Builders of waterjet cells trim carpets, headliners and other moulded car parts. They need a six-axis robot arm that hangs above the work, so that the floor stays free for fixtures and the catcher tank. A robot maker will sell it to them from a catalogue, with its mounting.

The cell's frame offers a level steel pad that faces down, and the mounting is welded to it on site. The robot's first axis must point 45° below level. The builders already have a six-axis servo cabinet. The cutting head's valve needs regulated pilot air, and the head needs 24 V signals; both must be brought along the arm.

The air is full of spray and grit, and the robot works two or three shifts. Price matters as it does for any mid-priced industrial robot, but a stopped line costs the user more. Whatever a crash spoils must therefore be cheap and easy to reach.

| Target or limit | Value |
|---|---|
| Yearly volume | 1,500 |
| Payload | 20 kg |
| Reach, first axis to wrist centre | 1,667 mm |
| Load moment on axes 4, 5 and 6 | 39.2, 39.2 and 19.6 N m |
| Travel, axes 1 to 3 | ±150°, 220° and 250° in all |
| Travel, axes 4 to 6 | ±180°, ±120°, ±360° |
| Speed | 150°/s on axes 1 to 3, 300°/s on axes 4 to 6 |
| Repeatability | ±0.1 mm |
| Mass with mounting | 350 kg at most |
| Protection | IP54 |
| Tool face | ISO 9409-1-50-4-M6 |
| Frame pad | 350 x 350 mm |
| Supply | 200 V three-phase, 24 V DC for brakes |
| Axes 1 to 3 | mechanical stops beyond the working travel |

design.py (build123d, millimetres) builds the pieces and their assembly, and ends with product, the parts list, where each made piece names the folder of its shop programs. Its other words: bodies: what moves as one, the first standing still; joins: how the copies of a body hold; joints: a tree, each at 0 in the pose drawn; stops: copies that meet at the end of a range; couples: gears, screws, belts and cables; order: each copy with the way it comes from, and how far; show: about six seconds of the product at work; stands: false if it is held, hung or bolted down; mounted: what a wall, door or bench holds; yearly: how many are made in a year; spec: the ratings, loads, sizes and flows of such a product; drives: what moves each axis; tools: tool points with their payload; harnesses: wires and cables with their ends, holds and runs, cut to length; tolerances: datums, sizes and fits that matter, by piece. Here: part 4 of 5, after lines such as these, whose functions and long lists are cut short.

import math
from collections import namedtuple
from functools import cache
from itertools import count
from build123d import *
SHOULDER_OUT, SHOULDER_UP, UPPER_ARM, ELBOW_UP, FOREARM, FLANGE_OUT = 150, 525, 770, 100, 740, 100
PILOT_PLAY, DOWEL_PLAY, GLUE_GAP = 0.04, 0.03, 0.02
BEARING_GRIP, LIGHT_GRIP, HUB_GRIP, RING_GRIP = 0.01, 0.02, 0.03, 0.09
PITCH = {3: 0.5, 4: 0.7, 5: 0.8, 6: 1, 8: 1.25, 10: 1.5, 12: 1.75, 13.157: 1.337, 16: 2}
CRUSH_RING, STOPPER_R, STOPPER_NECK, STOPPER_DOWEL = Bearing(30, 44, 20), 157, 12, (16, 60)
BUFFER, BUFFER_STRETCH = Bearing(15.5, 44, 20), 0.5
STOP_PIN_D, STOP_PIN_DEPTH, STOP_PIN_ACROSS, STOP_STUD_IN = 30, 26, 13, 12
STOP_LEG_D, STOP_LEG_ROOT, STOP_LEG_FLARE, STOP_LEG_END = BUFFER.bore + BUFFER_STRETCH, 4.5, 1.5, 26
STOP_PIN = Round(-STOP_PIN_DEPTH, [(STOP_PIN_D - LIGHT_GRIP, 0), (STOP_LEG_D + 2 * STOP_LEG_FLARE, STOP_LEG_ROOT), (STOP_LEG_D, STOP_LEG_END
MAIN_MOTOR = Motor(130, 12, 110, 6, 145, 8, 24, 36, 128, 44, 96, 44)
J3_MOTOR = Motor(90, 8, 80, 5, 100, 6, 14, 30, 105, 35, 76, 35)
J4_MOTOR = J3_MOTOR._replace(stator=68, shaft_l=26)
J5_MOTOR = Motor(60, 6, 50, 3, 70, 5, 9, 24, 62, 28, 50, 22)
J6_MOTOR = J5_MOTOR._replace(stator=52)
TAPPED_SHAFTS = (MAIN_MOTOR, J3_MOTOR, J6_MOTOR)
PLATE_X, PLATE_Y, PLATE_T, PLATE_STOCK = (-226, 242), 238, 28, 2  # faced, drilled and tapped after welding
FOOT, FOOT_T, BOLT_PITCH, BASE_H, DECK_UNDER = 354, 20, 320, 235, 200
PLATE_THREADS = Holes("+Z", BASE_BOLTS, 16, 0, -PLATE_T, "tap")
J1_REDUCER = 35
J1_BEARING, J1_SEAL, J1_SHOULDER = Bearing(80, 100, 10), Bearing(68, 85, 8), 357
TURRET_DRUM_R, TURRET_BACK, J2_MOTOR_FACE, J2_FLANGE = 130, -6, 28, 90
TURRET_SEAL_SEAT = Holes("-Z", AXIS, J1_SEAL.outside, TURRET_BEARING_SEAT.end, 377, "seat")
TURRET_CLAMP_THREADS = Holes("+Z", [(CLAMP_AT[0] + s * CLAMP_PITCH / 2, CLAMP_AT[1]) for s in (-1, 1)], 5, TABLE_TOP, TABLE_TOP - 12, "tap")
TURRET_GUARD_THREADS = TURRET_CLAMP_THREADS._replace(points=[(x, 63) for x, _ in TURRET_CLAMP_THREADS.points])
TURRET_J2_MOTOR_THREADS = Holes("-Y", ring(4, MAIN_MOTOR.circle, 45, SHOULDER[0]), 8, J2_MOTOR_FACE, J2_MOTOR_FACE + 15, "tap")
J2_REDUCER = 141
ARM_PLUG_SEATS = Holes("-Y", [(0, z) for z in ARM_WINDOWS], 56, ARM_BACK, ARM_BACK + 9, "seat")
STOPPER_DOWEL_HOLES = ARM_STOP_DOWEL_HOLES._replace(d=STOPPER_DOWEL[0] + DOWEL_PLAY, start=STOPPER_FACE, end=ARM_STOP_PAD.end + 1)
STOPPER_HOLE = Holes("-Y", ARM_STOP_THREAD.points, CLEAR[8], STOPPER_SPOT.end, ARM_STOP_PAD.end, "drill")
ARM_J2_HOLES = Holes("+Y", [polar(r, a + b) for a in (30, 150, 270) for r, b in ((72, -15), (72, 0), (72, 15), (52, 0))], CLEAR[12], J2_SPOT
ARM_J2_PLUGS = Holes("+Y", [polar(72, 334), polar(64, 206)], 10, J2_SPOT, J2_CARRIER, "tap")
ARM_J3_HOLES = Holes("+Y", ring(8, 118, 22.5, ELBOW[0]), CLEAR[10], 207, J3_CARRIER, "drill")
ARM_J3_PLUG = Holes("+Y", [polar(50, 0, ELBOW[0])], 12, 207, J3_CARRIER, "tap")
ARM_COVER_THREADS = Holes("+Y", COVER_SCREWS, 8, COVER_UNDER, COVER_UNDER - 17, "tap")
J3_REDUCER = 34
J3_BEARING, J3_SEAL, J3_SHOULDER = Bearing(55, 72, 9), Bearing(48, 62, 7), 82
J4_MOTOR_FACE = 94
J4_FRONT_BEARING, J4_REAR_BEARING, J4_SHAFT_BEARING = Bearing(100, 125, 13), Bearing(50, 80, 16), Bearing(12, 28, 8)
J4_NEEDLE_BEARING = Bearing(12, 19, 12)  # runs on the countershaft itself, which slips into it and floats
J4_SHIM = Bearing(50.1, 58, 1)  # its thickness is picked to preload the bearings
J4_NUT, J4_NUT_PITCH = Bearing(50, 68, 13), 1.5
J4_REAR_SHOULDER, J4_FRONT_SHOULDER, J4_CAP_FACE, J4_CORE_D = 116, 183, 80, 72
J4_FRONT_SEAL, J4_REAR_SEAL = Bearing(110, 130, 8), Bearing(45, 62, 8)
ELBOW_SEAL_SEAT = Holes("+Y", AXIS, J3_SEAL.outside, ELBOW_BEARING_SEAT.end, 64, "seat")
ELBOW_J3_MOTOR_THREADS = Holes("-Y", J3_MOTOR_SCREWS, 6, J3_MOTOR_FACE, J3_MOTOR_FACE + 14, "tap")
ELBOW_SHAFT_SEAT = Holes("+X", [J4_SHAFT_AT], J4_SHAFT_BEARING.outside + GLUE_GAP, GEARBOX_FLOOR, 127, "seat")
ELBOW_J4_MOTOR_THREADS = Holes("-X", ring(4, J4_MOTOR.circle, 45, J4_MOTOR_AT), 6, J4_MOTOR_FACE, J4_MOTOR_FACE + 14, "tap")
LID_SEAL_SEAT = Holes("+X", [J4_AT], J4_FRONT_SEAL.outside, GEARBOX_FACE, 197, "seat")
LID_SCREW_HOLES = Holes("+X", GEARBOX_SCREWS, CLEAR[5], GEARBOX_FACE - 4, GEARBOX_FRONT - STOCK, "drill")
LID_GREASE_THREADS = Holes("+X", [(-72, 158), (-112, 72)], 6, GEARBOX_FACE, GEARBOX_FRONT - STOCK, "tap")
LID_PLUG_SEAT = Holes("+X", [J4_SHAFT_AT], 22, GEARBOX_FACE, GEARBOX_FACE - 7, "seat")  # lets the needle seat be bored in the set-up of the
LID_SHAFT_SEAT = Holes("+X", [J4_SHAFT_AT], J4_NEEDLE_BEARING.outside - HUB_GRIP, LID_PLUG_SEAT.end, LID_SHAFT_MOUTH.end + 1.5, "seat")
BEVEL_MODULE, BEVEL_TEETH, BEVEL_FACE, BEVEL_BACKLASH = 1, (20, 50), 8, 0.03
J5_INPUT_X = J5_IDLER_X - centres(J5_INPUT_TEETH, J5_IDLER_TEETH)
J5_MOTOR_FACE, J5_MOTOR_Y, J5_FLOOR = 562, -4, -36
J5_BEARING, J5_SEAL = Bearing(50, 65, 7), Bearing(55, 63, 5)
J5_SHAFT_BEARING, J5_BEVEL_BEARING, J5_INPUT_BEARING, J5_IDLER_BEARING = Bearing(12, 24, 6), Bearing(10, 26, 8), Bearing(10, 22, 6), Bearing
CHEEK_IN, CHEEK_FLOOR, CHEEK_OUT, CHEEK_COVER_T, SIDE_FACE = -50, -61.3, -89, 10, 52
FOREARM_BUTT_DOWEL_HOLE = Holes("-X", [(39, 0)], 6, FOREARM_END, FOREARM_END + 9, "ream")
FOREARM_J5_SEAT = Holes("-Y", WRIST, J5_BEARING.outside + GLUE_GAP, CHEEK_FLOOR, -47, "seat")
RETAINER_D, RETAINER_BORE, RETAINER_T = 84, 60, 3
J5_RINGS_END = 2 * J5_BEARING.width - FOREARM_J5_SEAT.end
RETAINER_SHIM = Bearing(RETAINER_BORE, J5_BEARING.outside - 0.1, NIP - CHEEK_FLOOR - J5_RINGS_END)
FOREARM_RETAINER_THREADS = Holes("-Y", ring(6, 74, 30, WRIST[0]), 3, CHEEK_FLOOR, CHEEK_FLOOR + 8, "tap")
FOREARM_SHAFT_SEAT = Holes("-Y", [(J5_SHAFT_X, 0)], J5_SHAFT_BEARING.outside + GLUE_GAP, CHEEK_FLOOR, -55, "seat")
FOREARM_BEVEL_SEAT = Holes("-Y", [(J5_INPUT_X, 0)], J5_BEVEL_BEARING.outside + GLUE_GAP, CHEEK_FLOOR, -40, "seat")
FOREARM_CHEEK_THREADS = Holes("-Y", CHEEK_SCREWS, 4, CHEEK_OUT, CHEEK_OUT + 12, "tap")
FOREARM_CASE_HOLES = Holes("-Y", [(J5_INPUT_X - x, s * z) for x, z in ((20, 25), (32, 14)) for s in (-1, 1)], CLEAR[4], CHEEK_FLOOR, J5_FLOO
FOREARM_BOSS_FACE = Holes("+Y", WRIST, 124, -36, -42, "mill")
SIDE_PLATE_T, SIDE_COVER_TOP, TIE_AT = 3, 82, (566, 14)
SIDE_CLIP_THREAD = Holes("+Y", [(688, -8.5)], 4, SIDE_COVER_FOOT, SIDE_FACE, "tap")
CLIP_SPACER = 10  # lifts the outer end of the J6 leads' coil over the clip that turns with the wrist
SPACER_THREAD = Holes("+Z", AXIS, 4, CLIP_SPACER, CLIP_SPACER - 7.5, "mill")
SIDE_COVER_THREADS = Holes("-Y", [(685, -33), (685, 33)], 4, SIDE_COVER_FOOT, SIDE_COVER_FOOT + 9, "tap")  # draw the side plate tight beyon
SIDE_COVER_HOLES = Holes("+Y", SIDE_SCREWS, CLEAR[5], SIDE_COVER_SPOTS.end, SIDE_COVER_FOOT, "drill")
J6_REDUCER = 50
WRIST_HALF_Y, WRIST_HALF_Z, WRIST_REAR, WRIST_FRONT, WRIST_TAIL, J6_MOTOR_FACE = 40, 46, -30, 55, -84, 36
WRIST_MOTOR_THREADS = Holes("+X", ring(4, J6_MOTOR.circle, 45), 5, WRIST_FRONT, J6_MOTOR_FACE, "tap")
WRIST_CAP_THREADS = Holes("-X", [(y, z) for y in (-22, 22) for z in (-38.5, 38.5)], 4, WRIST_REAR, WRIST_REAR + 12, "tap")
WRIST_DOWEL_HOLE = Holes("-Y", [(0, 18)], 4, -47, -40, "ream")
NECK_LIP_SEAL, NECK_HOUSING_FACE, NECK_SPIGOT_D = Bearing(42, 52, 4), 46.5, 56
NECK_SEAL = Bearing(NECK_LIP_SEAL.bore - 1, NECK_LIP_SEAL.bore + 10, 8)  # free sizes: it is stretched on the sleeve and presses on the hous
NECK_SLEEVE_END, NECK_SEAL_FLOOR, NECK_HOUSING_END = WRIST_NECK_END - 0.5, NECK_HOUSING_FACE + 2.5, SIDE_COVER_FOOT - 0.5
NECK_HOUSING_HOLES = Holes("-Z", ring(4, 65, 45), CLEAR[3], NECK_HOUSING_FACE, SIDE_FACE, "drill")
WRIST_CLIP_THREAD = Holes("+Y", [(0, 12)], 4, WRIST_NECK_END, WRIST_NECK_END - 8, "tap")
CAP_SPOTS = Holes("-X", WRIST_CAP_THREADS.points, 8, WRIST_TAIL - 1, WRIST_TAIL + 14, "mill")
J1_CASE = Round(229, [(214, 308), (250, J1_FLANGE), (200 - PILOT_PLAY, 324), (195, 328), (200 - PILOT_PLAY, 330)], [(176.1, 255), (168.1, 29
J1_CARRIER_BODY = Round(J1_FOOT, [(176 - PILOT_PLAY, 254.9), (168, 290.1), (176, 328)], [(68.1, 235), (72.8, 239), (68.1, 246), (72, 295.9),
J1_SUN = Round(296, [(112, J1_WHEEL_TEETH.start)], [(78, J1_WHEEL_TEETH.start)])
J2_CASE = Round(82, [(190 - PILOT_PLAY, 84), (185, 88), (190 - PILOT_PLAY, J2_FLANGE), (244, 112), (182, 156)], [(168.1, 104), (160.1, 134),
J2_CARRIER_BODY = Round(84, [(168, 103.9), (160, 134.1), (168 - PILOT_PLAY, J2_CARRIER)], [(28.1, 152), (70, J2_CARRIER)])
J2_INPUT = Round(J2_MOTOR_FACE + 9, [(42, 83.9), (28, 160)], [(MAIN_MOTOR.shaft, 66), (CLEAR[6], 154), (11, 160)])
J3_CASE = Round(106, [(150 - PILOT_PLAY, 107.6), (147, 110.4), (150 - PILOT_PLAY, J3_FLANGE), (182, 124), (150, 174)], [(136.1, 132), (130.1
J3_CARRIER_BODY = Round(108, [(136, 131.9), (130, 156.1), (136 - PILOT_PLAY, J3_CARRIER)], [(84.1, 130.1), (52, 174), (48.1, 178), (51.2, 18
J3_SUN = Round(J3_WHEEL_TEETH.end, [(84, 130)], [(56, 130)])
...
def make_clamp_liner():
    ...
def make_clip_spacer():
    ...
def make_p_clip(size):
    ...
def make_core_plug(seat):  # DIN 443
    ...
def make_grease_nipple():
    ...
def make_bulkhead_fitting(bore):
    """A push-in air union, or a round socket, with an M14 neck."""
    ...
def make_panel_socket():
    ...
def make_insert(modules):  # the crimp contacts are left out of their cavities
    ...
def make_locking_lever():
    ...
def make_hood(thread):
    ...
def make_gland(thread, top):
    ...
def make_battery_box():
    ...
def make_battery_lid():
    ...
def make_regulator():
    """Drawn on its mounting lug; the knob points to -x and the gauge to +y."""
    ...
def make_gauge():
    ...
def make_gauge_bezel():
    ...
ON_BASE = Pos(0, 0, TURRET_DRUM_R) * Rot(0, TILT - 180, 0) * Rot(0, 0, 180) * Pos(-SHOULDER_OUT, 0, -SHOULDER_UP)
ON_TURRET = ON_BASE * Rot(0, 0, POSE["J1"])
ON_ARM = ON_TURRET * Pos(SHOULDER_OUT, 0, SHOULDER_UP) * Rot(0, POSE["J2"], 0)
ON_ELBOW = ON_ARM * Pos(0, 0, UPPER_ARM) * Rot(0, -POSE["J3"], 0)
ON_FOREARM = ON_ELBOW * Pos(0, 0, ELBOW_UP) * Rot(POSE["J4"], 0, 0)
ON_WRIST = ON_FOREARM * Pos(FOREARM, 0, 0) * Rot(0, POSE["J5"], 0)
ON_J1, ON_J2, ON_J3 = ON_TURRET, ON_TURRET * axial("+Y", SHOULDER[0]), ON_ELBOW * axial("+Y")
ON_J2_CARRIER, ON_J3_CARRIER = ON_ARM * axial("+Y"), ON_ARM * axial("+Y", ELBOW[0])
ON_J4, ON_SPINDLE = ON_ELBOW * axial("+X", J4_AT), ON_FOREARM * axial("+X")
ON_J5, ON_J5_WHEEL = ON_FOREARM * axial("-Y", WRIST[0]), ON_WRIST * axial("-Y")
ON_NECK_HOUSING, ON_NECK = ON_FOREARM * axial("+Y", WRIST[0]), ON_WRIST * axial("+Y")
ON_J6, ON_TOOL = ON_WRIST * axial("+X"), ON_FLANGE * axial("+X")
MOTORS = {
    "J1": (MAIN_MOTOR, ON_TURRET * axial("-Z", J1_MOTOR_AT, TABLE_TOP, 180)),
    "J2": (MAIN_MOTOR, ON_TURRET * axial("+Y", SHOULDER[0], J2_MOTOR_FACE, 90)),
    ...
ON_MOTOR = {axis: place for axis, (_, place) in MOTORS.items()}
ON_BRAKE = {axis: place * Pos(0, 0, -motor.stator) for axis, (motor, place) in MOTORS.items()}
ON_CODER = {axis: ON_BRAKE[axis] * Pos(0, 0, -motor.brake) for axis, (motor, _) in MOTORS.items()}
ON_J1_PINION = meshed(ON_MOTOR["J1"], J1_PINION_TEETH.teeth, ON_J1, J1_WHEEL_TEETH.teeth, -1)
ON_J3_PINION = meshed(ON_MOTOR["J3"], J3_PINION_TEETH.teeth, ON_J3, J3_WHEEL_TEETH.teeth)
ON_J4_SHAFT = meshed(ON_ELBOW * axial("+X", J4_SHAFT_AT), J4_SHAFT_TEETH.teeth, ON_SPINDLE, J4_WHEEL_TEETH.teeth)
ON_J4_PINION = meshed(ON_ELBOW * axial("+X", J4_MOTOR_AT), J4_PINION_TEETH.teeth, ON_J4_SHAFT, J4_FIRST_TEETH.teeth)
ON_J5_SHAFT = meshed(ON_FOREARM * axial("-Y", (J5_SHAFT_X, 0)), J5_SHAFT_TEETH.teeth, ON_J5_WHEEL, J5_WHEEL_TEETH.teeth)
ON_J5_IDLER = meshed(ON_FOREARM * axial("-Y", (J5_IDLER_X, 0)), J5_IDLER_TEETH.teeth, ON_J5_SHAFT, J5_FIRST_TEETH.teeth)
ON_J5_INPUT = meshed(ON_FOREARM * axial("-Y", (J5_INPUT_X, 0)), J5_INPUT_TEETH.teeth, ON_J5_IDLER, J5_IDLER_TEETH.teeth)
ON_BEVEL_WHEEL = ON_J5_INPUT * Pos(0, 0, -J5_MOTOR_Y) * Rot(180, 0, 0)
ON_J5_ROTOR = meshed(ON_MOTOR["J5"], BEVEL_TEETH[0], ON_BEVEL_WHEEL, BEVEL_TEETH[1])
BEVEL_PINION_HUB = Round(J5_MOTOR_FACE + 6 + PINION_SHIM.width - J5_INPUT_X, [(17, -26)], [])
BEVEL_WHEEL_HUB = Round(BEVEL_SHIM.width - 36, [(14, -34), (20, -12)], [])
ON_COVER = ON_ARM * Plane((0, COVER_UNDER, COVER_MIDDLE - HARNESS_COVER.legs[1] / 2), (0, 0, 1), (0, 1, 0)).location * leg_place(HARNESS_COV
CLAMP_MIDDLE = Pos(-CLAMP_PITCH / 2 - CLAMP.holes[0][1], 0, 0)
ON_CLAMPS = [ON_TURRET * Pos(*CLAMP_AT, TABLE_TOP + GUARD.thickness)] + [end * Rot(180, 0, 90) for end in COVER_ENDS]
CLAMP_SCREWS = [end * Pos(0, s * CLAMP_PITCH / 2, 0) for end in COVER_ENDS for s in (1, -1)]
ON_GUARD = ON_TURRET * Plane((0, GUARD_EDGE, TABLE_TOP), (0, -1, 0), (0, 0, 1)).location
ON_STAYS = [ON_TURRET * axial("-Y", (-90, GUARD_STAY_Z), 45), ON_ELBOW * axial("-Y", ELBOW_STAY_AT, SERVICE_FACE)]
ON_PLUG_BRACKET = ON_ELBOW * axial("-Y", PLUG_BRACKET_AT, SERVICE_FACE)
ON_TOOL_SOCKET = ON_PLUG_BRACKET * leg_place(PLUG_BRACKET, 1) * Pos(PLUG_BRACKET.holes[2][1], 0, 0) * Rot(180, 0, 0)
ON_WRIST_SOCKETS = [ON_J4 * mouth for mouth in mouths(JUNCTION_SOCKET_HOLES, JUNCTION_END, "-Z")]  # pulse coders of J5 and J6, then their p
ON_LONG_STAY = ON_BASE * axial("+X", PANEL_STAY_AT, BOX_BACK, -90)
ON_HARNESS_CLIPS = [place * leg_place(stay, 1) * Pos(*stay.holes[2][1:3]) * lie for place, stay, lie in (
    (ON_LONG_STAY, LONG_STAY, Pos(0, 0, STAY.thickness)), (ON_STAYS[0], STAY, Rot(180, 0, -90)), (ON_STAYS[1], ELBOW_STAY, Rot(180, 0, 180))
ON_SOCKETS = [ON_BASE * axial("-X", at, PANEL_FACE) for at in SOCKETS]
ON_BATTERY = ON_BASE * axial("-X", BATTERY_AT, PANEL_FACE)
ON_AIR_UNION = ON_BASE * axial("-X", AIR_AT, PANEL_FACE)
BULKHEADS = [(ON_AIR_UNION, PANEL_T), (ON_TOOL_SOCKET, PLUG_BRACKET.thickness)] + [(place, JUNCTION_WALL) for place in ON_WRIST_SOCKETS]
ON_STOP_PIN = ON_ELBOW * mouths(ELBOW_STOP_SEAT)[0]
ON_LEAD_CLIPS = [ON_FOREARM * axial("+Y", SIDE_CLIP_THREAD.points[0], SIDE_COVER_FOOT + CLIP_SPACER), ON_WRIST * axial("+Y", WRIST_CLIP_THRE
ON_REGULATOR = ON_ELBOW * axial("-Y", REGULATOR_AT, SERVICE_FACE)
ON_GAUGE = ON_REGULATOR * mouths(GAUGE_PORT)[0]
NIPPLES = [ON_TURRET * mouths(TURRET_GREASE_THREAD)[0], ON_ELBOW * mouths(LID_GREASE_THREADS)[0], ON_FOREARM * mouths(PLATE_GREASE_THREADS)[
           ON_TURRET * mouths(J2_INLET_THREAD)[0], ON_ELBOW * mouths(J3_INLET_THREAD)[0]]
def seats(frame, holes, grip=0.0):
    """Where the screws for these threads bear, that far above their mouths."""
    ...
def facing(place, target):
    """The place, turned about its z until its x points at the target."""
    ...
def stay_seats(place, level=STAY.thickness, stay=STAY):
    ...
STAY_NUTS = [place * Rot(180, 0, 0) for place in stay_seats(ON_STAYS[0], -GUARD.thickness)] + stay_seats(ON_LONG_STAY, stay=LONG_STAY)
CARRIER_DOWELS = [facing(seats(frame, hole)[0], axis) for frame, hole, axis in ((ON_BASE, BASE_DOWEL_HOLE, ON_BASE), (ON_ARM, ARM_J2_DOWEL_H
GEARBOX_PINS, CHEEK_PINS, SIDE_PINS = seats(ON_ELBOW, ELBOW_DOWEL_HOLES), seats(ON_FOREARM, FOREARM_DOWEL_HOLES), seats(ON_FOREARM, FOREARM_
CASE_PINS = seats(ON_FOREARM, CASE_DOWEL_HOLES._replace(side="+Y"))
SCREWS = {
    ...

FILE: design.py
    "Guard screw": ("ISO4762", 5, 12, seats(ON_TURRET, TURRET_GUARD_THREADS, GUARD.thickness)),
    "Turret clamp screw": ("ISO4762", 5, 12, seats(ON_TURRET, TURRET_CLAMP_THREADS, GUARD.thickness + CLAMP.thickness)),
    "Turret stay screw": ("ISO4762", 5, 16, stay_seats(ON_STAYS[0])),
    "Harness clip screw": ("ISO4762", 5, 16, [place * Pos(0, 0, -STAY.thickness) * Rot(180, 0, 0) for place in ON_HARNESS_CLIPS]),
    "J2 case screw": ("ISO4762", 10, 30, seats(ON_J2, J2_CASE_HOLES)),
    "J2 motor screw": ("ISO4762", 8, 25, seats(ON_TURRET, TURRET_J2_MOTOR_THREADS, MAIN_MOTOR.flange)),
    "J2 input screw": ("ISO4762", 6, 100, [ON_J2 * Pos(0, 0, J2_INPUT.inner[1][1])]),
    "Stopper screw": ("ISO4762", 8, 30, seats(ON_ARM, STOPPER_HOLE)),
    "Stop pin screw": ("ISO4026", 10, 25, [ON_STOP_PIN * Pos(0, 0, STOP_PIN.start + STOP_STUD_IN)]),  # with thread locker at both ends
    "J2 carrier screw": ("ISO4762", 12, 45, seats(ON_ARM, ARM_J2_HOLES)),
    "J2 grease plug": ("ISO4762", 10, 10, seats(ON_ARM, ARM_J2_PLUGS)),
    "J3 carrier screw": ("ISO4762", 10, 40, seats(ON_ARM, ARM_J3_HOLES)),
    "J3 grease plug": ("ISO4026", 12, 12, seats(ON_ARM, ARM_J3_PLUG)),
    "J3 tube screw": ("ISO4762", 4, 12, seats(ON_J3_CARRIER, J3_TUBE_HOLES)),
    "Cover screw": ("ISO4762", 8, 16, seats(ON_ARM, ARM_COVER_THREADS, HARNESS_COVER.thickness)),
    "Arm clamp screw": ("ISO4762", 5, 12, [place * Pos(0, 0, HARNESS_COVER.thickness) for place in CLAMP_SCREWS]),
    "J3 case screw": ("ISO4762", 6, 25, seats(ON_J3, J3_CASE_HOLES)),
    "J3 gear screw": ("ISO4762", 4, 16, seats(ON_J3, J3_WHEEL_HOLES)),
    "J3 motor screw": ("ISO4762", 6, 20, seats(ON_ELBOW, ELBOW_J3_MOTOR_THREADS, J3_MOTOR.flange)),
    "J3 pinion screw": ("ISO4762", 5, 16, [ON_J3_PINION * Pos(0, 0, J3_WASHER_SEAT + J3_WASHER.width)]),  # with thread locker
    "J4 motor screw": ("ISO4762", 6, 20, seats(ON_ELBOW, ELBOW_J4_MOTOR_THREADS, J4_MOTOR.flange)),
    "J4 set screw": ("ISO4026", 5, 6, seats(ON_J4_PINION, J4_PINION_THREAD)),
    "Gearbox screw": ("ISO4762", 5, 16, seats(ON_ELBOW, LID_SCREW_HOLES)),
    "J4 grease plug": ("ISO4026", 6, 6, seats(ON_ELBOW, LID_GREASE_THREADS)[1:]),
    "Thrust ring screw": ("ISO10642", 4, 16, seats(ON_J4, THRUST_RING_HOLES)),
    "Seal cap screw": ("ISO4762", 4, 12, seats(ON_J4, SEAL_CAP_HOLES)),
    "Junction box screw": ("ISO4762", 4, 10, seats(ON_J4, SEAL_CAP_THREADS, JUNCTION_WALL)),
    "Elbow stay screw": ("ISO4762", 5, 16, stay_seats(ON_STAYS[1])),
    "Service plate screw": ("ISO4762", 5, 16, seats(ON_ELBOW, ELBOW_SERVICE_THREADS, SERVICE_T)[2:]),
    "Bracket screw": ("ISO4762", 5, 8, stay_seats(ON_PLUG_BRACKET)),
    "Regulator screw": ("ISO4762", 5, 8, seats(ON_ELBOW, SERVICE_REGULATOR_THREADS, 3)),
    "Spindle screw": ("ISO4762", 8, 65, seats(ON_SPINDLE, J4_WHEEL_HOLES)),
    "Bevel case screw": ("ISO4762", 4, 35, seats(ON_FOREARM, FOREARM_CASE_HOLES)),
    "J5 motor screw": ("ISO4762", 5, 16, seats(ON_FOREARM, CASE_MOTOR_THREADS, J5_MOTOR.flange)),
    "Retainer screw": ("ISO10642", 3, 10, seats(ON_FOREARM, FOREARM_RETAINER_THREADS, RETAINER_T)),
    "Cheek screw": ("ISO4762", 4, 16, seats(ON_FOREARM, FOREARM_CHEEK_THREADS, CHEEK_OUT - PLATE_SCREW_SPOTS.end)),
    "J5 grease plug": ("ISO4026", 6, 6, seats(ON_FOREARM, PLATE_GREASE_THREADS)[1:]),
    "Side cover screw": ("ISO4762", 5, 30, seats(ON_FOREARM, SIDE_COVER_HOLES)),
    "Side plate screw": ("ISO4762", 4, 10, seats(ON_FOREARM, SIDE_COVER_THREADS, SIDE_PLATE_T)),
    "Neck housing screw": ("ISO4762", 3, 8, seats(ON_NECK_HOUSING, NECK_HOUSING_HOLES)),
    "Lead clip screw": ("ISO4762", 4, 8, seats(ON_FOREARM, SIDE_CLIP_THREAD, CLIP_SPACER + LEAD_CLIP.thickness)),
    "Neck clip screw": ("ISO4762", 4, 8, seats(ON_WRIST, WRIST_CLIP_THREAD, LEAD_CLIP.thickness)),
    "J5 wheel screw": ("ISO4762", 6, 35, seats(ON_J5_WHEEL, J5_WHEEL_HOLES)),
    "J6 motor screw": ("ISO4762", 5, 16, [ON_WRIST * place for place in mouths(WRIST_MOTOR_THREADS, J6_MOTOR_FACE - J6_MOTOR.flange, "-X")]),
    "J6 case screw": ("ISO4762", 4, 30, seats(ON_J6, J6_CASE_HOLES)),
    "J6 input screw": ("ISO4762", 3, 12, [ON_J6 * Pos(0, 0, J6_WAVE.inner[1][1])]),
    "Motor cap screw": ("ISO4762", 4, 50, seats(ON_WRIST, WRIST_CAP_THREADS, WRIST_REAR - CAP_SPOTS.end)),
    "Flange screw": ("ISO4762", 4, 16, seats(ON_TOOL, FLANGE_HOLES)),
    "Adapter screw": ("ISO4762", 6, 12, seats(ON_TOOL, ADAPTER_HOLES)),
}


def screws(name):
    *size, places = SCREWS[name]
    return [place * make_screw(*size) for place in places]


if __name__ == "__main__":
    clamp, liner, nipple = make_cable_clamp(), make_clamp_liner(), make_grease_nipple()
    socket, lever = make_panel_socket(), make_locking_lever()
    assembly = Compound(children=[
        Pos((ON_BASE * Pos(0, 0, -PLATE_T)).position) * make_pedestal_tube(),  # Pedestal tube-1
        ON_BASE * make_mounting_plate(),  # Mounting plate-1
        ON_BASE * make_base(),  # Base-1
        *[place * make_ring(17, 30, 3) for place in seats(ON_BASE, PLATE_THREADS, FOOT_T)],  # Base washer
        ON_BASE * make_connector_panel(),  # Connector panel-1
        ON_LONG_STAY * make_long_cable_stay(),  # Long cable stay-1
        *[place * socket for place in ON_SOCKETS],  # Panel socket
        *[place * lever for place in ON_SOCKETS],  # Locking lever
        ON_SOCKETS[0] * make_insert(INSERTS["power"]),  # Power insert-1
        ON_SOCKETS[1] * make_insert(INSERTS["signal"]),  # Signal insert-1
        ON_SOCKETS[0] * Pos(0, 0, SOCKET_H) * make_hood(GLANDS[0][0]),  # Plug hood-1
        ON_SOCKETS[1] * Pos(0, 0, SOCKET_H) * make_hood(GLANDS[1][0]),  # Signal plug hood-1
        ON_SOCKETS[0] * Pos(0, 0, SOCKET_H + HOOD_H) * make_gland(*GLANDS[0]),  # Plug gland-1
        ON_SOCKETS[1] * Pos(0, 0, SOCKET_H + HOOD_H) * make_gland(*GLANDS[1]),  # Signal plug gland-1
        ON_BATTERY * make_battery_box(),  # Battery box-1
        *[ON_BATTERY * Pos(0, 0, CELL_TOP - CELL_L) * place * make_dowel(CELL_D, CELL_L) for place in GridLocations(CELL_D + 1.5, CELL_D + 1.5, 2, 2)],  # Cell
        ON_BATTERY * Pos(0, 0, CELL_TOP) * make_battery_lid(),  # Battery lid-1
        ON_AIR_UNION * make_bulkhead_fitting(4),  # Air union-1
        *[place * Pos(0, 0, -wall - 4) * make_nut(14, 17, 4) for place, wall in BULKHEADS],  # Panel nut
        ON_BASE * make_unit_part(J1_CARRIER_BODY, J1_CARRIER_THREADS, J1_TUBE_THREADS, J1_DOWEL_HOLE, J1_GREASE_PORT),  # J1 reducer carrier-1
        ON_J1 * make_unit_part(J1_CASE, J1_CASE_HOLES),  # J1 reducer case-1
        ON_J1 * make_unit_part(J1_SUN, J1_SUN_THREADS),  # J1 reducer input-1
        ON_J1 * Pos(0, 0, 326) * make_o_ring(195, 3),  # J1 O-ring-1
        ON_BASE * Pos(0, 0, 237) * make_o_ring(67, 3),  # J1 tube O-ring-1
        ON_BASE * make_j1_cable_tube(),  # J1 cable tube-1
        ON_J1 * make_j1_centre_gear(),  # J1 centre gear-1
        ON_J1 * Pos(0, 0, J1_SHOULDER) * inner_ring(J1_BEARING),  # J1 gear bearing inner-1
        ON_J1 * Pos(0, 0, J1_SHOULDER) * outer_ring(J1_BEARING),  # J1 gear bearing outer-1
        ON_J1 * Pos(0, 0, TURRET_SEAL_SEAT.end - J1_SEAL.width) * make_ring(*J1_SEAL),  # J1 seal-1
        ON_TURRET * make_turret(),  # Turret-1
        ON_BASE * make_stop_dog(),  # Stop dog-1
        ON_J1_PINION * make_j1_pinion(),  # J1 pinion-1
        ON_J1_PINION * Pos(0, 0, J1_WASHER_SEAT) * make_ring(*J1_WASHER),  # J1 pinion washer-1
        ON_GUARD * make_cable_guard(),  # Cable guard-1
        ON_STAYS[0] * make_cable_stay(),  # Cable stay-1
        ON_STAYS[1] * make_elbow_cable_stay(),  # Elbow cable stay-1
        *[place * make_p_clip(J1_CLIP) for place in ON_HARNESS_CLIPS[:2]],  # J1 harness clip
        ON_HARNESS_CLIPS[2] * make_p_clip(J3_CLIP),  # J3 harness clip-1
        *[place * Pos(0, 0, J1_CLIP.thickness) * make_lock_nut() for place in ON_HARNESS_CLIPS],  # Harness clip nut
        *[place * make_lock_nut() for place in STAY_NUTS],  # Stay nut
        *[place * CLAMP_MIDDLE * clamp for place in ON_CLAMPS],  # Cable clamp
        *[place * liner for place in ON_CLAMPS],  # Clamp liner
        *[place * nipple for place in NIPPLES],  # Grease nipple
        ON_J2 * make_unit_part(J2_CASE, J2_CASE_SPOTS, J2_CASE_HOLES),  # J2 reducer case-1
        ON_J2_CARRIER * make_unit_part(J2_CARRIER_BODY, J2_CARRIER_THREADS, J2_DOWEL_HOLE, J2_GREASE_PORTS),  # J2 reducer carrier-1
        ON_J2 * make_unit_part(J2_INPUT, key=MOTOR_KEYS[MAIN_MOTOR.shaft]),  # J2 reducer input-1
        ON_J2 * Pos(0, 0, 86) * make_o_ring(185, 3),  # J2 O-ring-1
        ON_ARM * make_upper_arm(),  # Upper arm-1
        *[place * make_core_plug(ARM_PLUG_SEATS) for place in seats(ON_ARM, ARM_PLUG_SEATS)],  # Core plug
        ON_ARM * make_j2_stopper(),  # J2 stopper-1
        *[place * make_dowel(*STOPPER_DOWEL) for place in seats(ON_ARM, STOPPER_DOWEL_HOLES, -STOPPER_DOWEL[1])],  # Stopper dowel
        ON_STOP_PIN * make_stop_pin(),  # Stop pin-1
        ON_STOP_PIN * Pos(0, 0, STOP_LEG_END - BUFFER.width) * make_ring(*BUFFER),  # Stop buffer-1
        *[place * make_diamond_pin(8, 10, 10) for place in CARRIER_DOWELS],  # Carrier dowel
        ON_COVER * make_harness_cover(),  # Harness cover-1
        *[place * Pos(0, 0, -CLAMP.thickness) * Rot(180, 0, 0) * make_lock_nut() for place in CLAMP_SCREWS],  # Clamp nut

        ON_J3_CARRIER * make_unit_part(J3_CARRIER_BODY, J3_CARRIER_THREADS, J3_TUBE_THREADS, J3_DOWEL_HOLE, J3_GREASE_PORT),  # J3 reducer carrier-1
        ON_J3 * make_unit_part(J3_CASE, J3_CASE_HOLES),  # J3 reducer case-1
        ON_J3 * make_unit_part(J3_SUN, J3_SUN_THREADS),  # J3 reducer input-1
        ON_J3 * Pos(0, 0, 109) * make_o_ring(147, 2),  # J3 O-ring-1
        ON_J3_CARRIER * Pos(0, 0, 179.5) * make_o_ring(J3_SEAL.bore, 2),  # J3 tube O-ring-1
        ON_J3_CARRIER * make_j3_cable_tube(),  # J3 cable tube-1
        ON_J3 * make_j3_centre_gear(),  # J3 centre gear-1
        ON_J3 * Pos(0, 0, J3_SHOULDER - J3_BEARING.width) * inner_ring(J3_BEARING),  # J3 gear bearing inner-1
        ON_J3 * Pos(0, 0, J3_SHOULDER - J3_BEARING.width) * outer_ring(J3_BEARING),  # J3 gear bearing outer-1
        ON_J3 * Pos(0, 0, ELBOW_SEAL_SEAT.end) * make_ring(*J3_SEAL),  # J3 seal-1
        ON_J3_PINION * make_j3_pinion(),  # J3 pinion-1
        ON_J3_PINION * Pos(0, 0, J3_WASHER_SEAT) * make_ring(*J3_WASHER),  # J3 pinion washer-1
        ON_ELBOW * make_elbow_housing(),  # Elbow housing-1
        ON_ELBOW * make_gearbox_cover(),  # Gearbox cover-1
        seats(ON_ELBOW, LID_PLUG_SEAT)[0] * make_core_plug(LID_PLUG_SEAT),  # Gearbox plug-1
        ON_J4 * make_j4_thrust_ring(),  # J4 thrust ring-1
        GEARBOX_PINS[0] * Pos(0, 0, -9) * make_dowel(6, 16),  # Gearbox dowel-1
        facing(*GEARBOX_PINS[::-1]) * make_diamond_pin(6, 9, 7),  # Gearbox diamond pin-1
        ON_ELBOW * make_service_plate(),  # Service plate-1
        ON_REGULATOR * make_regulator(),  # Air regulator-1
        ON_GAUGE * make_gauge(),  # Gauge-1
        ON_GAUGE * Pos(0, 0, 16) * make_gauge_bezel(),  # Gauge bezel-1
        ON_TOOL_SOCKET * make_bulkhead_fitting(0),  # Tool socket-1
        ON_PLUG_BRACKET * make_plug_bracket(),  # Plug bracket-1
        ON_J4 * make_junction_box(),  # Junction box-1
        *[place * make_bulkhead_fitting(0) for place in ON_WRIST_SOCKETS[:2]],  # Coder socket
        *[place * make_bulkhead_fitting(0) for place in ON_WRIST_SOCKETS[2:]],  # Wrist socket
        ON_J4_PINION * make_j4_pinion(),  # J4 pinion-1
        ON_J4_SHAFT * make_j4_countershaft(),  # J4 countershaft-1
        ON_J4_SHAFT * make_j4_first_wheel(),  # J4 first wheel-1
        ON_J4_SHAFT * make_key(J4_SHAFT_KEY),  # J4 key-1
        ON_J4_SHAFT * Pos(0, 0, ELBOW_SHAFT_SEAT.end) * inner_ring(J4_SHAFT_BEARING),  # J4 shaft bearing inner-1
        ON_J4_SHAFT * Pos(0, 0, ELBOW_SHAFT_SEAT.end) * outer_ring(J4_SHAFT_BEARING),  # J4 shaft bearing outer-1
        ON_J4_SHAFT * Pos(0, 0, LID_SHAFT_SEAT.end) * make_ring(*J4_NEEDLE_BEARING),  # J4 needle bearing-1
        ON_SPINDLE * make_j4_output_wheel(),  # J4 output wheel-1
        ON_SPINDLE * make_j4_spindle(),  # J4 spindle-1
        ON_SPINDLE * Pos(0, 0, J4_REAR_SHOULDER - J4_REAR_BEARING.width - J4_NUT.width) * make_spindle_nut(),  # Spindle nut-1
        ON_J4 * Pos(0, 0, J4_REAR_SHOULDER) * make_ring(*J4_SHIM),  # J4 shim-1
        ON_J4 * make_j4_seal_cap(),  # J4 seal cap-1
        ON_J4 * make_unit_part(GROMMET),  # Grommet-1
        ON_J4 * Pos(0, 0, J4_REAR_SHOULDER - J4_REAR_BEARING.width) * inner_ring(J4_REAR_BEARING),  # J4 rear bearing inner-1
        ON_J4 * Pos(0, 0, J4_REAR_SHOULDER - J4_REAR_BEARING.width) * outer_ring(J4_REAR_BEARING),  # J4 rear bearing outer-1
        ON_J4 * Pos(0, 0, J4_FRONT_SHOULDER) * inner_ring(J4_FRONT_BEARING),  # J4 front bearing inner-1
        ON_J4 * Pos(0, 0, J4_FRONT_SHOULDER) * outer_ring(J4_FRONT_BEARING),  # J4 front bearing outer-1
        ON_J4 * Pos(0, 0, SEAL_CAP.inner[0][1]) * make_ring(*J4_REAR_SEAL),  # J4 rear seal-1
        ON_J4 * Pos(0, 0, LID_SEAL_SEAT.end) * make_ring(*J4_FRONT_SEAL),  # J4 front seal-1
        ON_FOREARM * make_forearm(),  # Forearm-1
        seats(ON_FOREARM, FOREARM_BUTT_DOWEL_HOLE, -9)[0] * make_dowel(6, 16),  # Spindle dowel-1
        ON_FOREARM * make_bevel_case(),  # Bevel case-1
        CASE_PINS[0] * Pos(0, 0, -11) * make_dowel(5, 16),  # Bevel case dowel-1
        facing(*CASE_PINS[::-1]) * make_diamond_pin(5, 11, 5),  # Bevel case diamond pin-1
        ON_J5_ROTOR * Pos(0, 0, 6) * make_ring(*PINION_SHIM),  # Pinion shim-1
        ON_J5_ROTOR * make_key(MOTOR_KEYS[J5_MOTOR.shaft]),  # Pinion key-1
        ON_J5_ROTOR * Pos(0, 0, J5_INPUT_X - J5_MOTOR_FACE) * make_bevel_gear(*BEVEL_TEETH, BEVEL_PINION_HUB, MOTOR_KEYS[J5_MOTOR.shaft], GLUE_GAP),  # Bevel pinion-1
        ON_BEVEL_WHEEL * make_bevel_gear(*BEVEL_TEETH[::-1], BEVEL_WHEEL_HUB, J5_INPUT_KEY, -BEARING_GRIP),  # Bevel wheel-1
        ON_J5_INPUT * make_j5_input_shaft(),  # J5 input shaft-1
        ON_J5_INPUT * make_key(J5_INPUT_KEY),  # Bevel key-1
        ON_J5_INPUT * Pos(0, 0, -FOREARM_BEVEL_SEAT.end - BEVEL_SHIM.width) * make_ring(*BEVEL_SHIM),  # Bevel shim-1
        ON_J5_INPUT * Pos(0, 0, -FOREARM_BEVEL_SEAT.end) * inner_ring(J5_BEVEL_BEARING),  # Bevel bearing inner-1
        ON_J5_INPUT * Pos(0, 0, -FOREARM_BEVEL_SEAT.end) * outer_ring(J5_BEVEL_BEARING),  # Bevel bearing outer-1
        ON_J5_INPUT * Pos(0, 0, THRUST_SHIM.width - CHEEK_OUT) * inner_ring(J5_INPUT_BEARING),  # J5 input bearing inner-1
        ON_J5_INPUT * Pos(0, 0, THRUST_SHIM.width - CHEEK_OUT) * outer_ring(J5_INPUT_BEARING),  # J5 input bearing outer-1
        ON_J5_INPUT * Pos(0, 0, -CHEEK_OUT) * make_ring(*THRUST_SHIM),  # Thrust shim-1
        ON_J5_IDLER * make_j5_idler(),  # J5 idler-1
        ON_J5_IDLER * make_j5_idler_pin(),  # J5 idler pin-1
        ON_J5_IDLER * Pos(0, 0, J5_IDLER.start) * inner_ring(J5_IDLER_BEARING),  # Idler bearing inner-1
        ON_J5_IDLER * Pos(0, 0, J5_IDLER.start) * outer_ring(J5_IDLER_BEARING),  # Idler bearing outer-1
        ON_J5_IDLER * Pos(0, 0, J5_IDLER.start + J5_IDLER_BEARING.width) * make_ring(*IDLER_SPACER),  # Idler spacer-1
        ON_J5_SHAFT * make_j5_countershaft(),  # J5 countershaft-1
        ON_J5_SHAFT * make_j5_first_wheel(),  # J5 first wheel-1
        ON_J5_SHAFT * make_key(J5_SHAFT_KEY),  # J5 key-1
        *[ON_J5_SHAFT * Pos(0, 0, -level) * inner_ring(J5_SHAFT_BEARING) for level in (FOREARM_SHAFT_SEAT.end, CHEEK_OUT)],  # J5 shaft bearing inner
        *[ON_J5_SHAFT * Pos(0, 0, -level) * outer_ring(J5_SHAFT_BEARING) for level in (FOREARM_SHAFT_SEAT.end, CHEEK_OUT)],  # J5 shaft bearing outer
        ON_J5_WHEEL * make_j5_output_wheel(),  # J5 output wheel-1
        ON_J5_WHEEL * Pos(0, 0, J5_RINGS_END) * make_ring(*J5_SHIM),  # J5 shim-1
        *[ON_J5 * Pos(0, 0, k * J5_BEARING.width - FOREARM_J5_SEAT.end) * inner_ring(J5_BEARING) for k in range(2)],  # J5 bearing inner
        *[ON_J5 * Pos(0, 0, k * J5_BEARING.width - FOREARM_J5_SEAT.end) * outer_ring(J5_BEARING) for k in range(2)],  # J5 bearing outer
        ON_J5 * Pos(0, 0, -FOREARM_BOSS_FACE.end) * make_ring(*J5_SEAL),  # J5 seal-1
        ON_J5 * Pos(0, 0, J5_RINGS_END) * make_ring(*RETAINER_SHIM),  # Retainer shim-1
        ON_J5 * Pos(0, 0, -CHEEK_FLOOR) * make_j5_retainer(),  # J5 retainer-1
        ON_FOREARM * make_cheek_cover(),  # Cheek cover-1
        CHEEK_PINS[0] * Pos(0, 0, -7) * make_dowel(4, 12),  # Cheek dowel-1
        facing(*CHEEK_PINS[::-1]) * make_diamond_pin(4, 7, 5),  # Cheek diamond pin-1
        ON_FOREARM * make_side_plate(),  # Side plate-1
        ON_FOREARM * make_side_cover(),  # Side cover-1
        *[place * make_p_clip(LEAD_CLIP) for place in ON_LEAD_CLIPS],  # Lead clip
        seats(ON_FOREARM, SIDE_CLIP_THREAD)[0] * make_clip_spacer(),  # Clip spacer-1
        SIDE_PINS[0] * Pos(0, 0, -7.5) * make_dowel(4, 10),  # Side dowel-1
        facing(*SIDE_PINS[::-1]) * make_diamond_pin(4, 7.5, 2.5),  # Side diamond pin-1
        ON_NECK_HOUSING * make_neck_seal_housing(),  # Neck seal housing-1
        ON_NECK_HOUSING * Pos(0, 0, NECK_SEAL_FLOOR) * make_ring(*NECK_LIP_SEAL),  # Neck lip seal-1
        ON_NECK * make_neck_sleeve(),  # Neck sleeve-1
        ON_NECK * Pos(0, 0, WRIST_HALF_Y) * make_ring(*NECK_SEAL),  # Neck seal-1
        ON_WRIST * make_wrist_body(),  # Wrist body-1
        ON_J5_WHEEL * make_j5_seal_sleeve(),  # J5 seal sleeve-1
        seats(ON_WRIST, WRIST_DOWEL_HOLE, -7)[0] * make_dowel(4, 12),  # Wrist dowel-1
        ON_WRIST * make_motor_cap(),  # Motor cap-1
        ON_J6 * make_unit_part(J6_CASE, J6_CASE_SPOTS, J6_CASE_HOLES),  # J6 reducer case-1
        ON_TOOL * make_unit_part(J6_OUTPUT, J6_OUTPUT_THREADS),  # J6 reducer carrier-1
        ON_J6 * make_unit_part(J6_WAVE, key=MOTOR_KEYS[J6_MOTOR.shaft]),  # J6 reducer input-1
        ON_TOOL * make_tool_flange(),  # Tool flange-1
        ON_TOOL * make_splash_ring(),  # Splash ring-1
        ON_TOOL * make_adapter_disc(),  # Adapter disc-1
        seats(ON_TOOL, FLANGE_PIN_HOLE, -6)[0] * make_dowel(6, 16),  # Tool pin-1
        ON_TOOL * Pos(0, 0, FLANGE_OUT) * make_dowel(6, 35),  # Pointer pin-1
        ON_MOTOR["J1"] * make_stator(MAIN_MOTOR),  # J1 stator-1
        ON_J1_PINION * make_rotor(MAIN_MOTOR),  # J1 rotor-1
        ON_BRAKE["J1"] * make_brake(MAIN_MOTOR),  # J1 brake-1
        ON_CODER["J1"] * make_pulse_coder(MAIN_MOTOR),  # J1 pulse coder-1
        ON_MOTOR["J2"] * make_stator(MAIN_MOTOR),  # J2 stator-1
        ON_J2 * Pos(0, 0, J2_MOTOR_FACE) * make_rotor(MAIN_MOTOR),  # J2 rotor-1
        ON_BRAKE["J2"] * make_brake(MAIN_MOTOR),  # J2 brake-1
        ON_CODER["J2"] * make_pulse_coder(MAIN_MOTOR),  # J2 pulse coder-1
        ON_MOTOR["J3"] * make_stator(J3_MOTOR),  # J3 stator-1
        ON_J3_PINION * make_rotor(J3_MOTOR),  # J3 rotor-1
        ON_BRAKE["J3"] * make_brake(J3_MOTOR),  # J3 brake-1
        ON_CODER["J3"] * make_pulse_coder(J3_MOTOR),  # J3 pulse coder-1
        ON_MOTOR["J4"] * make_stator(J4_MOTOR),  # J4 stator-1
        ON_J4_PINION * Pos(0, 0, J4_MOTOR_FACE) * make_rotor(J4_MOTOR),  # J4 rotor-1
        ON_BRAKE["J4"] * make_brake(J4_MOTOR),  # J4 brake-1
        ON_CODER["J4"] * make_pulse_coder(J4_MOTOR),  # J4 pulse coder-1
        ON_MOTOR["J5"] * make_stator(J5_MOTOR),  # J5 stator-1
        ON_J5_ROTOR * make_rotor(J5_MOTOR),  # J5 rotor-1
        ON_BRAKE["J5"] * make_brake(J5_MOTOR),  # J5 brake-1
        ON_CODER["J5"] * make_pulse_coder(J5_MOTOR),  # J5 pulse coder-1
        ON_MOTOR["J6"] * make_stator(J6_MOTOR),  # J6 stator-1
        ON_MOTOR["J6"] * make_rotor(J6_MOTOR),  # J6 rotor-1
        ON_BRAKE["J6"] * make_brake(J6_MOTOR),  # J6 brake-1
        ON_CODER["J6"] * make_pulse_coder(J6_MOTOR),  # J6 pulse coder-1
        *screws("Base bolt"),  # Base bolt
        *screws("Deck plug"),  # Deck plug
        *screws("Panel screw"),  # Panel screw
        *screws("Earth screw"),  # Earth screw
        *screws("Socket screw"),  # Socket screw
        *screws("Insert screw"),  # Insert screw
        *screws("Battery screw"),  # Battery screw
        *screws("Battery lid screw"),  # Battery lid screw
        *screws("Base stay screw"),  # Base stay screw
        *screws("J1 carrier screw"),  # J1 carrier screw
        *screws("J1 tube screw"),  # J1 tube screw
        *screws("J1 case screw"),  # J1 case screw
        *screws("J1 gear screw"),  # J1 gear screw
        *screws("J1 motor screw"),  # J1 motor screw
        *screws("J1 pinion screw"),  # J1 pinion screw
        *screws("J1 grease plug"),  # J1 grease plug
        *screws("Dog screw"),  # Dog screw
        *screws("Guard screw"),  # Guard screw
        *screws("Turret clamp screw"),  # Turret clamp screw
        *screws("Turret stay screw"),  # Turret stay screw
        *screws("Harness clip screw"),  # Harness clip screw
        *screws("J2 case screw"),  # J2 case screw
        *screws("J2 motor screw"),  # J2 motor screw
        *screws("J2 input screw"),  # J2 input screw
        *screws("Stopper screw"),  # Stopper screw
        *screws("Stop pin screw"),  # Stop pin screw
        *screws("J2 carrier screw"),  # J2 carrier screw
        *screws("J2 grease plug"),  # J2 grease plug
        *screws("J3 carrier screw"),  # J3 carrier screw
        *screws("J3 grease plug"),  # J3 grease plug
        *screws("J3 tube screw"),  # J3 tube screw
        *screws("Cover screw"),  # Cover screw
        *screws("Arm clamp screw"),  # Arm clamp screw
        *screws("J3 case screw"),  # J3 case screw
        *screws("J3 gear screw"),  # J3 gear screw
        *screws("J3 motor screw"),  # J3 motor screw
        *screws("J3 pinion screw"),  # J3 pinion screw
        *screws("J4 motor screw"),  # J4 motor screw
        *screws("J4 set screw"),  # J4 set screw
        *screws("Gearbox screw"),  # Gearbox screw
        *screws("J4 grease plug"),  # J4 grease plug
        *screws("Thrust ring screw"),  # Thrust ring screw
        *screws("Seal cap screw"),  # Seal cap screw
        *screws("Junction box screw"),  # Junction box screw
        *screws("Elbow stay screw"),  # Elbow stay screw
        *screws("Service plate screw"),  # Service plate screw
        *screws("Bracket screw"),  # Bracket screw
        *screws("Regulator screw"),  # Regulator screw
        *screws("Spindle screw"),  # Spindle screw
        *screws("Bevel case screw"),  # Bevel case screw
        *screws("J5 motor screw"),  # J5 motor screw
        *screws("Retainer screw"),  # Retainer screw
        *screws("Cheek screw"),  # Cheek screw
        *screws("J5 grease plug"),  # J5 grease plug
        *screws("Side cover screw"),  # Side cover screw
        *screws("Side plate screw"),  # Side plate screw
        *screws("Neck housing screw"),  # Neck housing screw
        *screws("Lead clip screw"),  # Lead clip screw
        *screws("Neck clip screw"),  # Neck clip screw
        *screws("J5 wheel screw"),  # J5 wheel screw
        *screws("J6 motor screw"),  # J6 motor screw
        *screws("J6 case screw"),  # J6 case screw
        *screws("J6 input screw"),  # J6 input screw
        *screws("Motor cap screw"),  # Motor cap screw
        *screws("Flange screw"),  # Flange screw
        *screws("Adapter screw"),  # Adapter screw
    ])


# ---- Parts list
YELLOW, WHITE, DARK = "#d9b419 paint", "#d8d6d0 paint", "blackened steel"
MADE = [
    ("mild steel S235", WHITE, ["Pedestal tube", "Mounting plate"]),
    ("ductile iron", YELLOW, ["Base", "Turret"]),
    ("aluminium A356", YELLOW, ["Upper arm", "Elbow housing", "Gearbox cover", "Forearm", "Side cover", "Wrist body", "Motor cap"]),
    ("aluminium 6061-T6", YELLOW, ["Cheek cover"]),
    ("aluminium 6061-T6", "aluminium", ["Bevel case", "Adapter disc"]),
    ("aluminium 6061-T6", "black anodised aluminium", ["Splash ring", "J4 seal cap", "Junction box"]),
    ("steel DC01", YELLOW, ["Cable clamp", "Harness cover", "Side plate"]),
    ("mild steel S235", YELLOW, ["Connector panel", "Service plate"]),
    ("structural steel S355", YELLOW, ["Cable guard", "Stop dog"]),
    ("structural steel S355", "zinc steel", ["Cable stay", "Long cable stay", "Elbow cable stay", "Plug bracket"]),
    ("mild steel S235", DARK, ["J5 retainer"]),
    ("steel C45", DARK, ["J1 cable tube", "J3 cable tube", "J4 thrust ring"]),
    ("steel C45", "zinc steel", ["Tool flange"]),
    ("stainless steel 304", "stainless steel", ["J5 seal sleeve", "Neck sleeve", "Neck seal housing"]),
    ("steel C45", "steel", ["J5 idler pin"]),
    ("alloy steel 42CrMo4", DARK, ["J4 spindle"]),
    ("structural steel S355", DARK, ["J2 stopper", "Stop pin"]),
    ("case-hardening steel 16MnCr5", "steel", ["J1 centre gear", "J1 pinion", "J3 centre gear", "J3 pinion", "J4 pinion", "J4 countershaft", "J4 first wheel", "J4 output wheel",
                                               "J5 input shaft", "J5 idler", "J5 countershaft", "J5 first wheel", "J5 output wheel"]),
]
# Rated and peak N m, watts, rated amps, grams. All are wound for 5000 rpm: at their axes' top speeds J1 to J3 turn at 4000 and induce 160 V.
RATINGS = {"J1": (9.5, 30, 3000, 14.3, 10000), "J2": (9.5, 30, 3000, 14.3, 10000), "J3": (4, 13, 1250, 6.2, 4800), "J4": (2, 7, 630, 3.3, 3300), "J5": (1.3, 3.8, 400, 2.5, 1500), "J6": (0.64, 1.9, 200, 1.6, 1200)}
BEARINGS = {
    "J1 gear bearing": ("ball bearing 6816, 80 x 100 x 10", 150), "J3 gear bearing": ("ball bearing 6811, 55 x 72 x 9", 80),
    "J4 rear bearing": ("angular contact bearing 7010 C, 50 x 80 x 16", 260), "J4 front bearing": ("angular contact bearing 71820 C, 100 x 125 x 13", 310),
    "J5 bearing": ("angular contact bearing 71810 AC of a matched and preloaded back-to-back pair, 50 x 65 x 7", 50), "J4 shaft bearing": ("BEARING 6001", 22),
    "Bevel bearing": ("BEARING 6000", 19), "J5 input bearing": ("BEARING 6900", 10), "Idler bearing": ("BEARING 608", 12), "J5 shaft bearing": ("BEARING 6901", 11),
}


def bought(name, finish, material="steel", grams=None, *tapped, male=None):
    threads = [{"male": False, "d": h.d, "pitch": PITCH[h.d], "from": spot(h.side, p, h.start), "to": spot(h.side, p, h.end)} for h in tapped for p in h.points]
    threads += [{"male": True, "d": male[0], "pitch": PITCH.get(male[0], 1), "from": [0, 0, 0], "to": [0, 0, -male[1]]}] if male else []
    return {"bought": name, "finish": finish, "material": material, **({"grams": round(grams)} if grams else {}), **({"threads": threads} if threads else {})}


def reducer_pieces(axis, name, grams, carrier_threads, input_threads=()):
    return {f"{axis} reducer case": bought(name, DARK, "steel", 0.38 * grams), f"{axis} reducer carrier": bought(name, "steel", "steel", 0.56 * grams, *carrier_threads),
            f"{axis} reducer input": bought(name, "steel", "steel", 0.06 * grams, *input_threads)}


def motor_pieces(axis):
    motor, (torque, _, watts, amps, grams) = MOTORS[axis][0], RATINGS[axis]
    name = f"{axis} AC servo motor {motor.square} mm, 200 V {watts} W {torque} N m {amps} A, 3000 rpm rated and 5000 at most, with 24 V spring brake and absolute pulse coder"
    return {f"{axis} stator": bought(name, "#1c1c1e paint", "steel", 0.58 * grams), f"{axis} brake": bought(name, "#1c1c1e paint", "steel", 0.18 * grams),
            f"{axis} rotor": bought(name, "steel", "steel", 0.2 * grams, *[shaft_thread(motor)] * (motor in TAPPED_SHAFTS)),
            f"{axis} pulse coder": bought(name, "#a81e24 plastic", "PBT-GF30", 0.04 * grams)}


PIECES = {name: {"folder": name.lower().replace(" ", "_"), "material": material, "finish": finish} for material, finish, names in MADE for name in names}
PIECES |= {name: {"bought": f"{standard} M{d}x{length}", "finish": "zinc steel" if name == "Cover screw" else DARK} for name, (standard, d, length, _) in SCREWS.items()}
PIECES |= {f"{name} {part}": bought(kind, "steel", "steel", share * grams) for name, (kind, grams) in BEARINGS.items() for part, share in (("inner", 0.35), ("outer", 0.65))}
PIECES |= {name: piece for axis in MOTORS for name, piece in motor_pieces(axis).items()}
PIECES |= reducer_pieces("J1", f"hollow two-stage cycloidal reducer {J1_REDUCER}:1, 980 N m, with main bearings and seal", 19500, (J1_CARRIER_THREADS, J1_TUBE_THREADS), [J1_SUN_THREADS])

PIECES |= reducer_pieces("J2", f"two-stage cycloidal reducer {J2_REDUCER}:1, 1080 N m, with main bearings, seal and input gear", 17000, [J2_CARRIER_THREADS])
PIECES |= reducer_pieces("J3", f"hollow two-stage cycloidal reducer {J3_REDUCER}:1, 410 N m, with main bearings and seal", 8500, (J3_CARRIER_THREADS, J3_TUBE_THREADS), [J3_SUN_THREADS])
PIECES |= reducer_pieces("J6", f"strain wave reducer size 20, {J6_REDUCER}:1, with crossed-roller bearing and seal", 1100, [J6_OUTPUT_THREADS])
PIECES |= {name: bought("radial lip seal {} x {} x {}".format(*seal), "black rubber", "rubber NBR") for name, seal in
           {"J1 seal": J1_SEAL, "J3 seal": J3_SEAL, "J4 rear seal": J4_REAR_SEAL, "J4 front seal": J4_FRONT_SEAL, "J5 seal": J5_SEAL, "Neck lip seal": NECK_LIP_SEAL}.items()}
PIECES |= {name: bought(f"hardened diamond dowel pin {size}, shank ground to p6, head {DOWEL_PLAY} under size", "steel") for name, size in
           {"Carrier dowel": "8 x 20", "Gearbox diamond pin": "6 x 16", "Bevel case diamond pin": "5 x 16", "Cheek diamond pin": "4 x 12", "Side diamond pin": "4 x 10"}.items()}
SOCKET = "heavy-duty bulkhead housing 10B, with locking clip"
POWER_MODULES = "Han-Modular frame with leading earth contact, one Han EEE double module (20 poles, 16 A 500 V, to 4 mm2) and one Han DDD module (17 poles, 10 A 160 V, to 2.5 mm2)"
SIGNAL_MODULES = "Han-Modular frame with three Han High Density modules (25 poles each, 4 A 50 V, to 0.5 mm2)"
PLUG, SIGNAL_PLUG = f"heavy-duty plug 10B with M32 gland for 18 to 25 mm, female: {POWER_MODULES}", f"heavy-duty plug 10B with M25 gland for 13 to 18 mm, female: {SIGNAL_MODULES}"
REGULATOR, GAUGE = "air regulator G1/4, 10 bar, with push-in fittings", "pressure gauge 42 mm, 10 bar, G1/4"
PIECES |= {
    "J1 O-ring": bought("ORING 195x3", "black rubber", "rubber NBR"), "J2 O-ring": bought("ORING 185x3", "black rubber", "rubber NBR"), "J3 O-ring": bought("ORING 147x2", "black rubber", "rubber NBR"),
    "J1 tube O-ring": bought("ORING 67x3", "black rubber", "rubber NBR"), "J3 tube O-ring": bought("ORING 48x2", "black rubber", "rubber NBR"),
    "Neck seal": bought("V-ring seal VA 40", "black rubber", "rubber NBR"), "Grommet": bought("slit grommet for a 66 mm hole", "black rubber", "rubber NBR"),
    "Clip spacer": bought("hexagon spacer M4 x 10, male and female", "zinc steel", "steel", 3, SPACER_THREAD, male=(4, 6)), "Clamp liner": bought("slit rubber clamp insert, 20 mm bore", "black rubber", "rubber NBR"),
    "Lead clip": bought("P-clip 5 mm", "black plastic", "PA6"), "Stop buffer": bought("polyurethane buffer ring 15.5 x 44 x 20, 95 Shore A", "black rubber", "TPU"),
    "J4 needle bearing": bought("needle roller bearing NK 12/12, 12 x 19 x 12", "steel", "steel", 12),
    "Spindle nut": bought("slotted lock nut M50 x 1.5 with locking insert", "steel") | {"threads": [{"male": False, "d": J4_NUT.bore, "pitch": J4_NUT_PITCH, "from": [0, 0, 0], "to": [0, 0, J4_NUT.width]}]},
    "Pinion key": bought("parallel key DIN 6885 A 3 x 3 x 8", "steel"), "Pinion shim": bought("shim ring DIN 988, 9 x 15 x 0.5", "steel"), "Bevel case dowel": {"bought": "ISO2338 5x16"}, "Pointer pin": {"bought": "ISO2338 6x35", "finish": DARK},
    "J4 shim": bought("shim ring 50 x 58 x 1, in steps of 0.02", "steel"), "J5 shim": bought("shim ring 50 x 54.5 x 0.5, in steps of 0.02", "steel"), "Bevel shim": bought("shim ring 10 x 14 x 0.5", "steel"), "Idler spacer": bought("spacer ring 8 x 12 x 2.5", "steel"),
    "Base washer": {"bought": "ISO7089 M16", "finish": DARK}, "Stay nut": {"bought": "ISO7040 M5"}, "Clamp nut": {"bought": "ISO7040 M5"},
    **{f"{axis} pinion washer": bought("hardened shaft end washer {} x {} x {}, 40 HRC".format(*washer), DARK) for axis, washer in (("J1", J1_WASHER), ("J3", J3_WASHER))},
    "Gearbox dowel": {"bought": "ISO2338 6x16"}, "Cheek dowel": {"bought": "ISO2338 4x12"}, "Tool pin": {"bought": "ISO2338 6x16"},
    "Spindle dowel": {"bought": "ISO2338 6x16"}, "Wrist dowel": {"bought": "ISO2338 4x12"}, "Core plug": bought("core plug DIN 443, 56 mm", YELLOW),
    "J4 key": bought("parallel key DIN 6885 A 5 x 5 x 16", "steel"), "J5 key": bought("parallel key DIN 6885 A 5 x 5 x 8", "steel"), "Bevel key": bought("parallel key DIN 6885 A 3 x 3 x 14", "steel"),
    "Bevel pinion": bought("hardened bevel gear, module 1, 20 teeth", "steel"), "Bevel wheel": bought("hardened bevel gear, module 1, 50 teeth", "steel"),
    "Grease nipple": bought("grease nipple DIN 71412 A M6", "zinc steel", male=(6, 5.5)),
    "Panel socket": bought(SOCKET, "#55565a paint", "aluminium", 110, INSERT_THREADS), "Locking lever": bought(SOCKET, "zinc steel", "steel", 25),
    "Power insert": bought(f"heavy-duty connector insert 10B, male: {POWER_MODULES}", "grey plastic", "PC V0", 80),
    "Signal insert": bought(f"heavy-duty connector insert 10B, male: {SIGNAL_MODULES}", "grey plastic", "PC V0", 80),
    "Plug hood": bought(PLUG, "#55565a paint", "aluminium", 260), "Plug gland": bought(PLUG, "chrome", "brass", 100),
    "Signal plug hood": bought(SIGNAL_PLUG, "#55565a paint", "aluminium", 260), "Signal plug gland": bought(SIGNAL_PLUG, "chrome", "brass", 60),
    "J1 harness clip": bought("rubber-lined P-clip DIN 3016, 24 x 20", "zinc steel", "steel", 35), "J3 harness clip": bought("rubber-lined P-clip DIN 3016, 20 x 20", "zinc steel", "steel", 30),
    "Harness clip nut": {"bought": "ISO7040 M5"}, "Side dowel": {"bought": "ISO2338 4x10"}, "Stopper dowel": bought("hardened dowel pin ISO 8734, 16 x 60", "steel"),
    "Gearbox plug": bought("core plug DIN 443, 22 mm", YELLOW), "Retainer shim": bought("shim ring 60 x 65, 0.3 to 0.9 in steps of 0.02", "steel"),
    "Thrust shim": bought("shim ring 10 x 14, 0.1 to 0.6 in steps of 0.02", "steel"),
    "Battery box": bought("battery box for four R14 cells, with 0.5 A resettable fuse and six pairs of leads", "black plastic", "ABS", 70, BATTERY_LID_THREADS), "Battery lid": bought("battery box lid with contacts", "black plastic", "ABS", 20),
    "Cell": bought("alkaline cell LR14, 1.5 V", "steel", "steel", 66),
    "Air union": bought("push-in bulkhead union, 10 to 4 mm hose, M14 x 1", "chrome", "brass", 25, male=(14, 16)),
    "Tool socket": bought("sealed panel socket with three potted screened leads, 19 poles, M14 x 1", "chrome", "brass", 25, male=(14, 16)),
    "Wrist socket": bought("sealed panel socket M12 power with potted leads, 5 poles and earth, 630 V 8 A, M14 x 1", "chrome", "brass", 25, male=(14, 16)),
    "Coder socket": bought("sealed panel socket M12 with a potted screened lead, 8 poles, M14 x 1", "chrome", "brass", 25, male=(14, 16)),
    "Panel nut": bought("panel nut M14 x 1", "chrome", "brass") | {"threads": [{"male": False, "d": 14, "pitch": 1, "from": [0, 0, 0], "to": [0, 0, 4]}]},
    "Air regulator": bought(REGULATOR, "black plastic", "aluminium", 190, GAUGE_PORT),
    "Gauge": bought(GAUGE, "black plastic", "steel", 50, male=(GAUGE_PORT.d, 8)), "Gauge bezel": bought(GAUGE, "chrome", "steel", 10),
}


def copies(*names):
    """All copies of a kind of screw; of any other piece the first, unless its number is given."""
    return [copy for name in names for copy in ([name] if name[-1].isdigit() else numbered(name, len(SCREWS[name][3]) if name in SCREWS else 1))]


def numbered(name, count):
    return [f"{name}-{k + 1}" for k in range(count)]


def motor_case(axis):
    return [f"{axis} {part}" for part in ("stator", "brake", "pulse coder")]


def point(frame, *local):
    return [round(v, 3) for v in (frame * Pos(*local)).position]


def heading(frame, side):
    return [round(v, 6) for v in ((frame * Pos(way(side) if isinstance(side, str) else Vector(side).normalized())).position - frame.position)]


WRIST_SOCKETS = numbered("Coder socket", 2) + numbered("Wrist socket", 2)
HARNESS_CLIPS = numbered("J1 harness clip", 2) + numbered("J3 harness clip", 1)
PLUGS = ("Plug", "Signal plug")
BODIES = {
    "base": [],
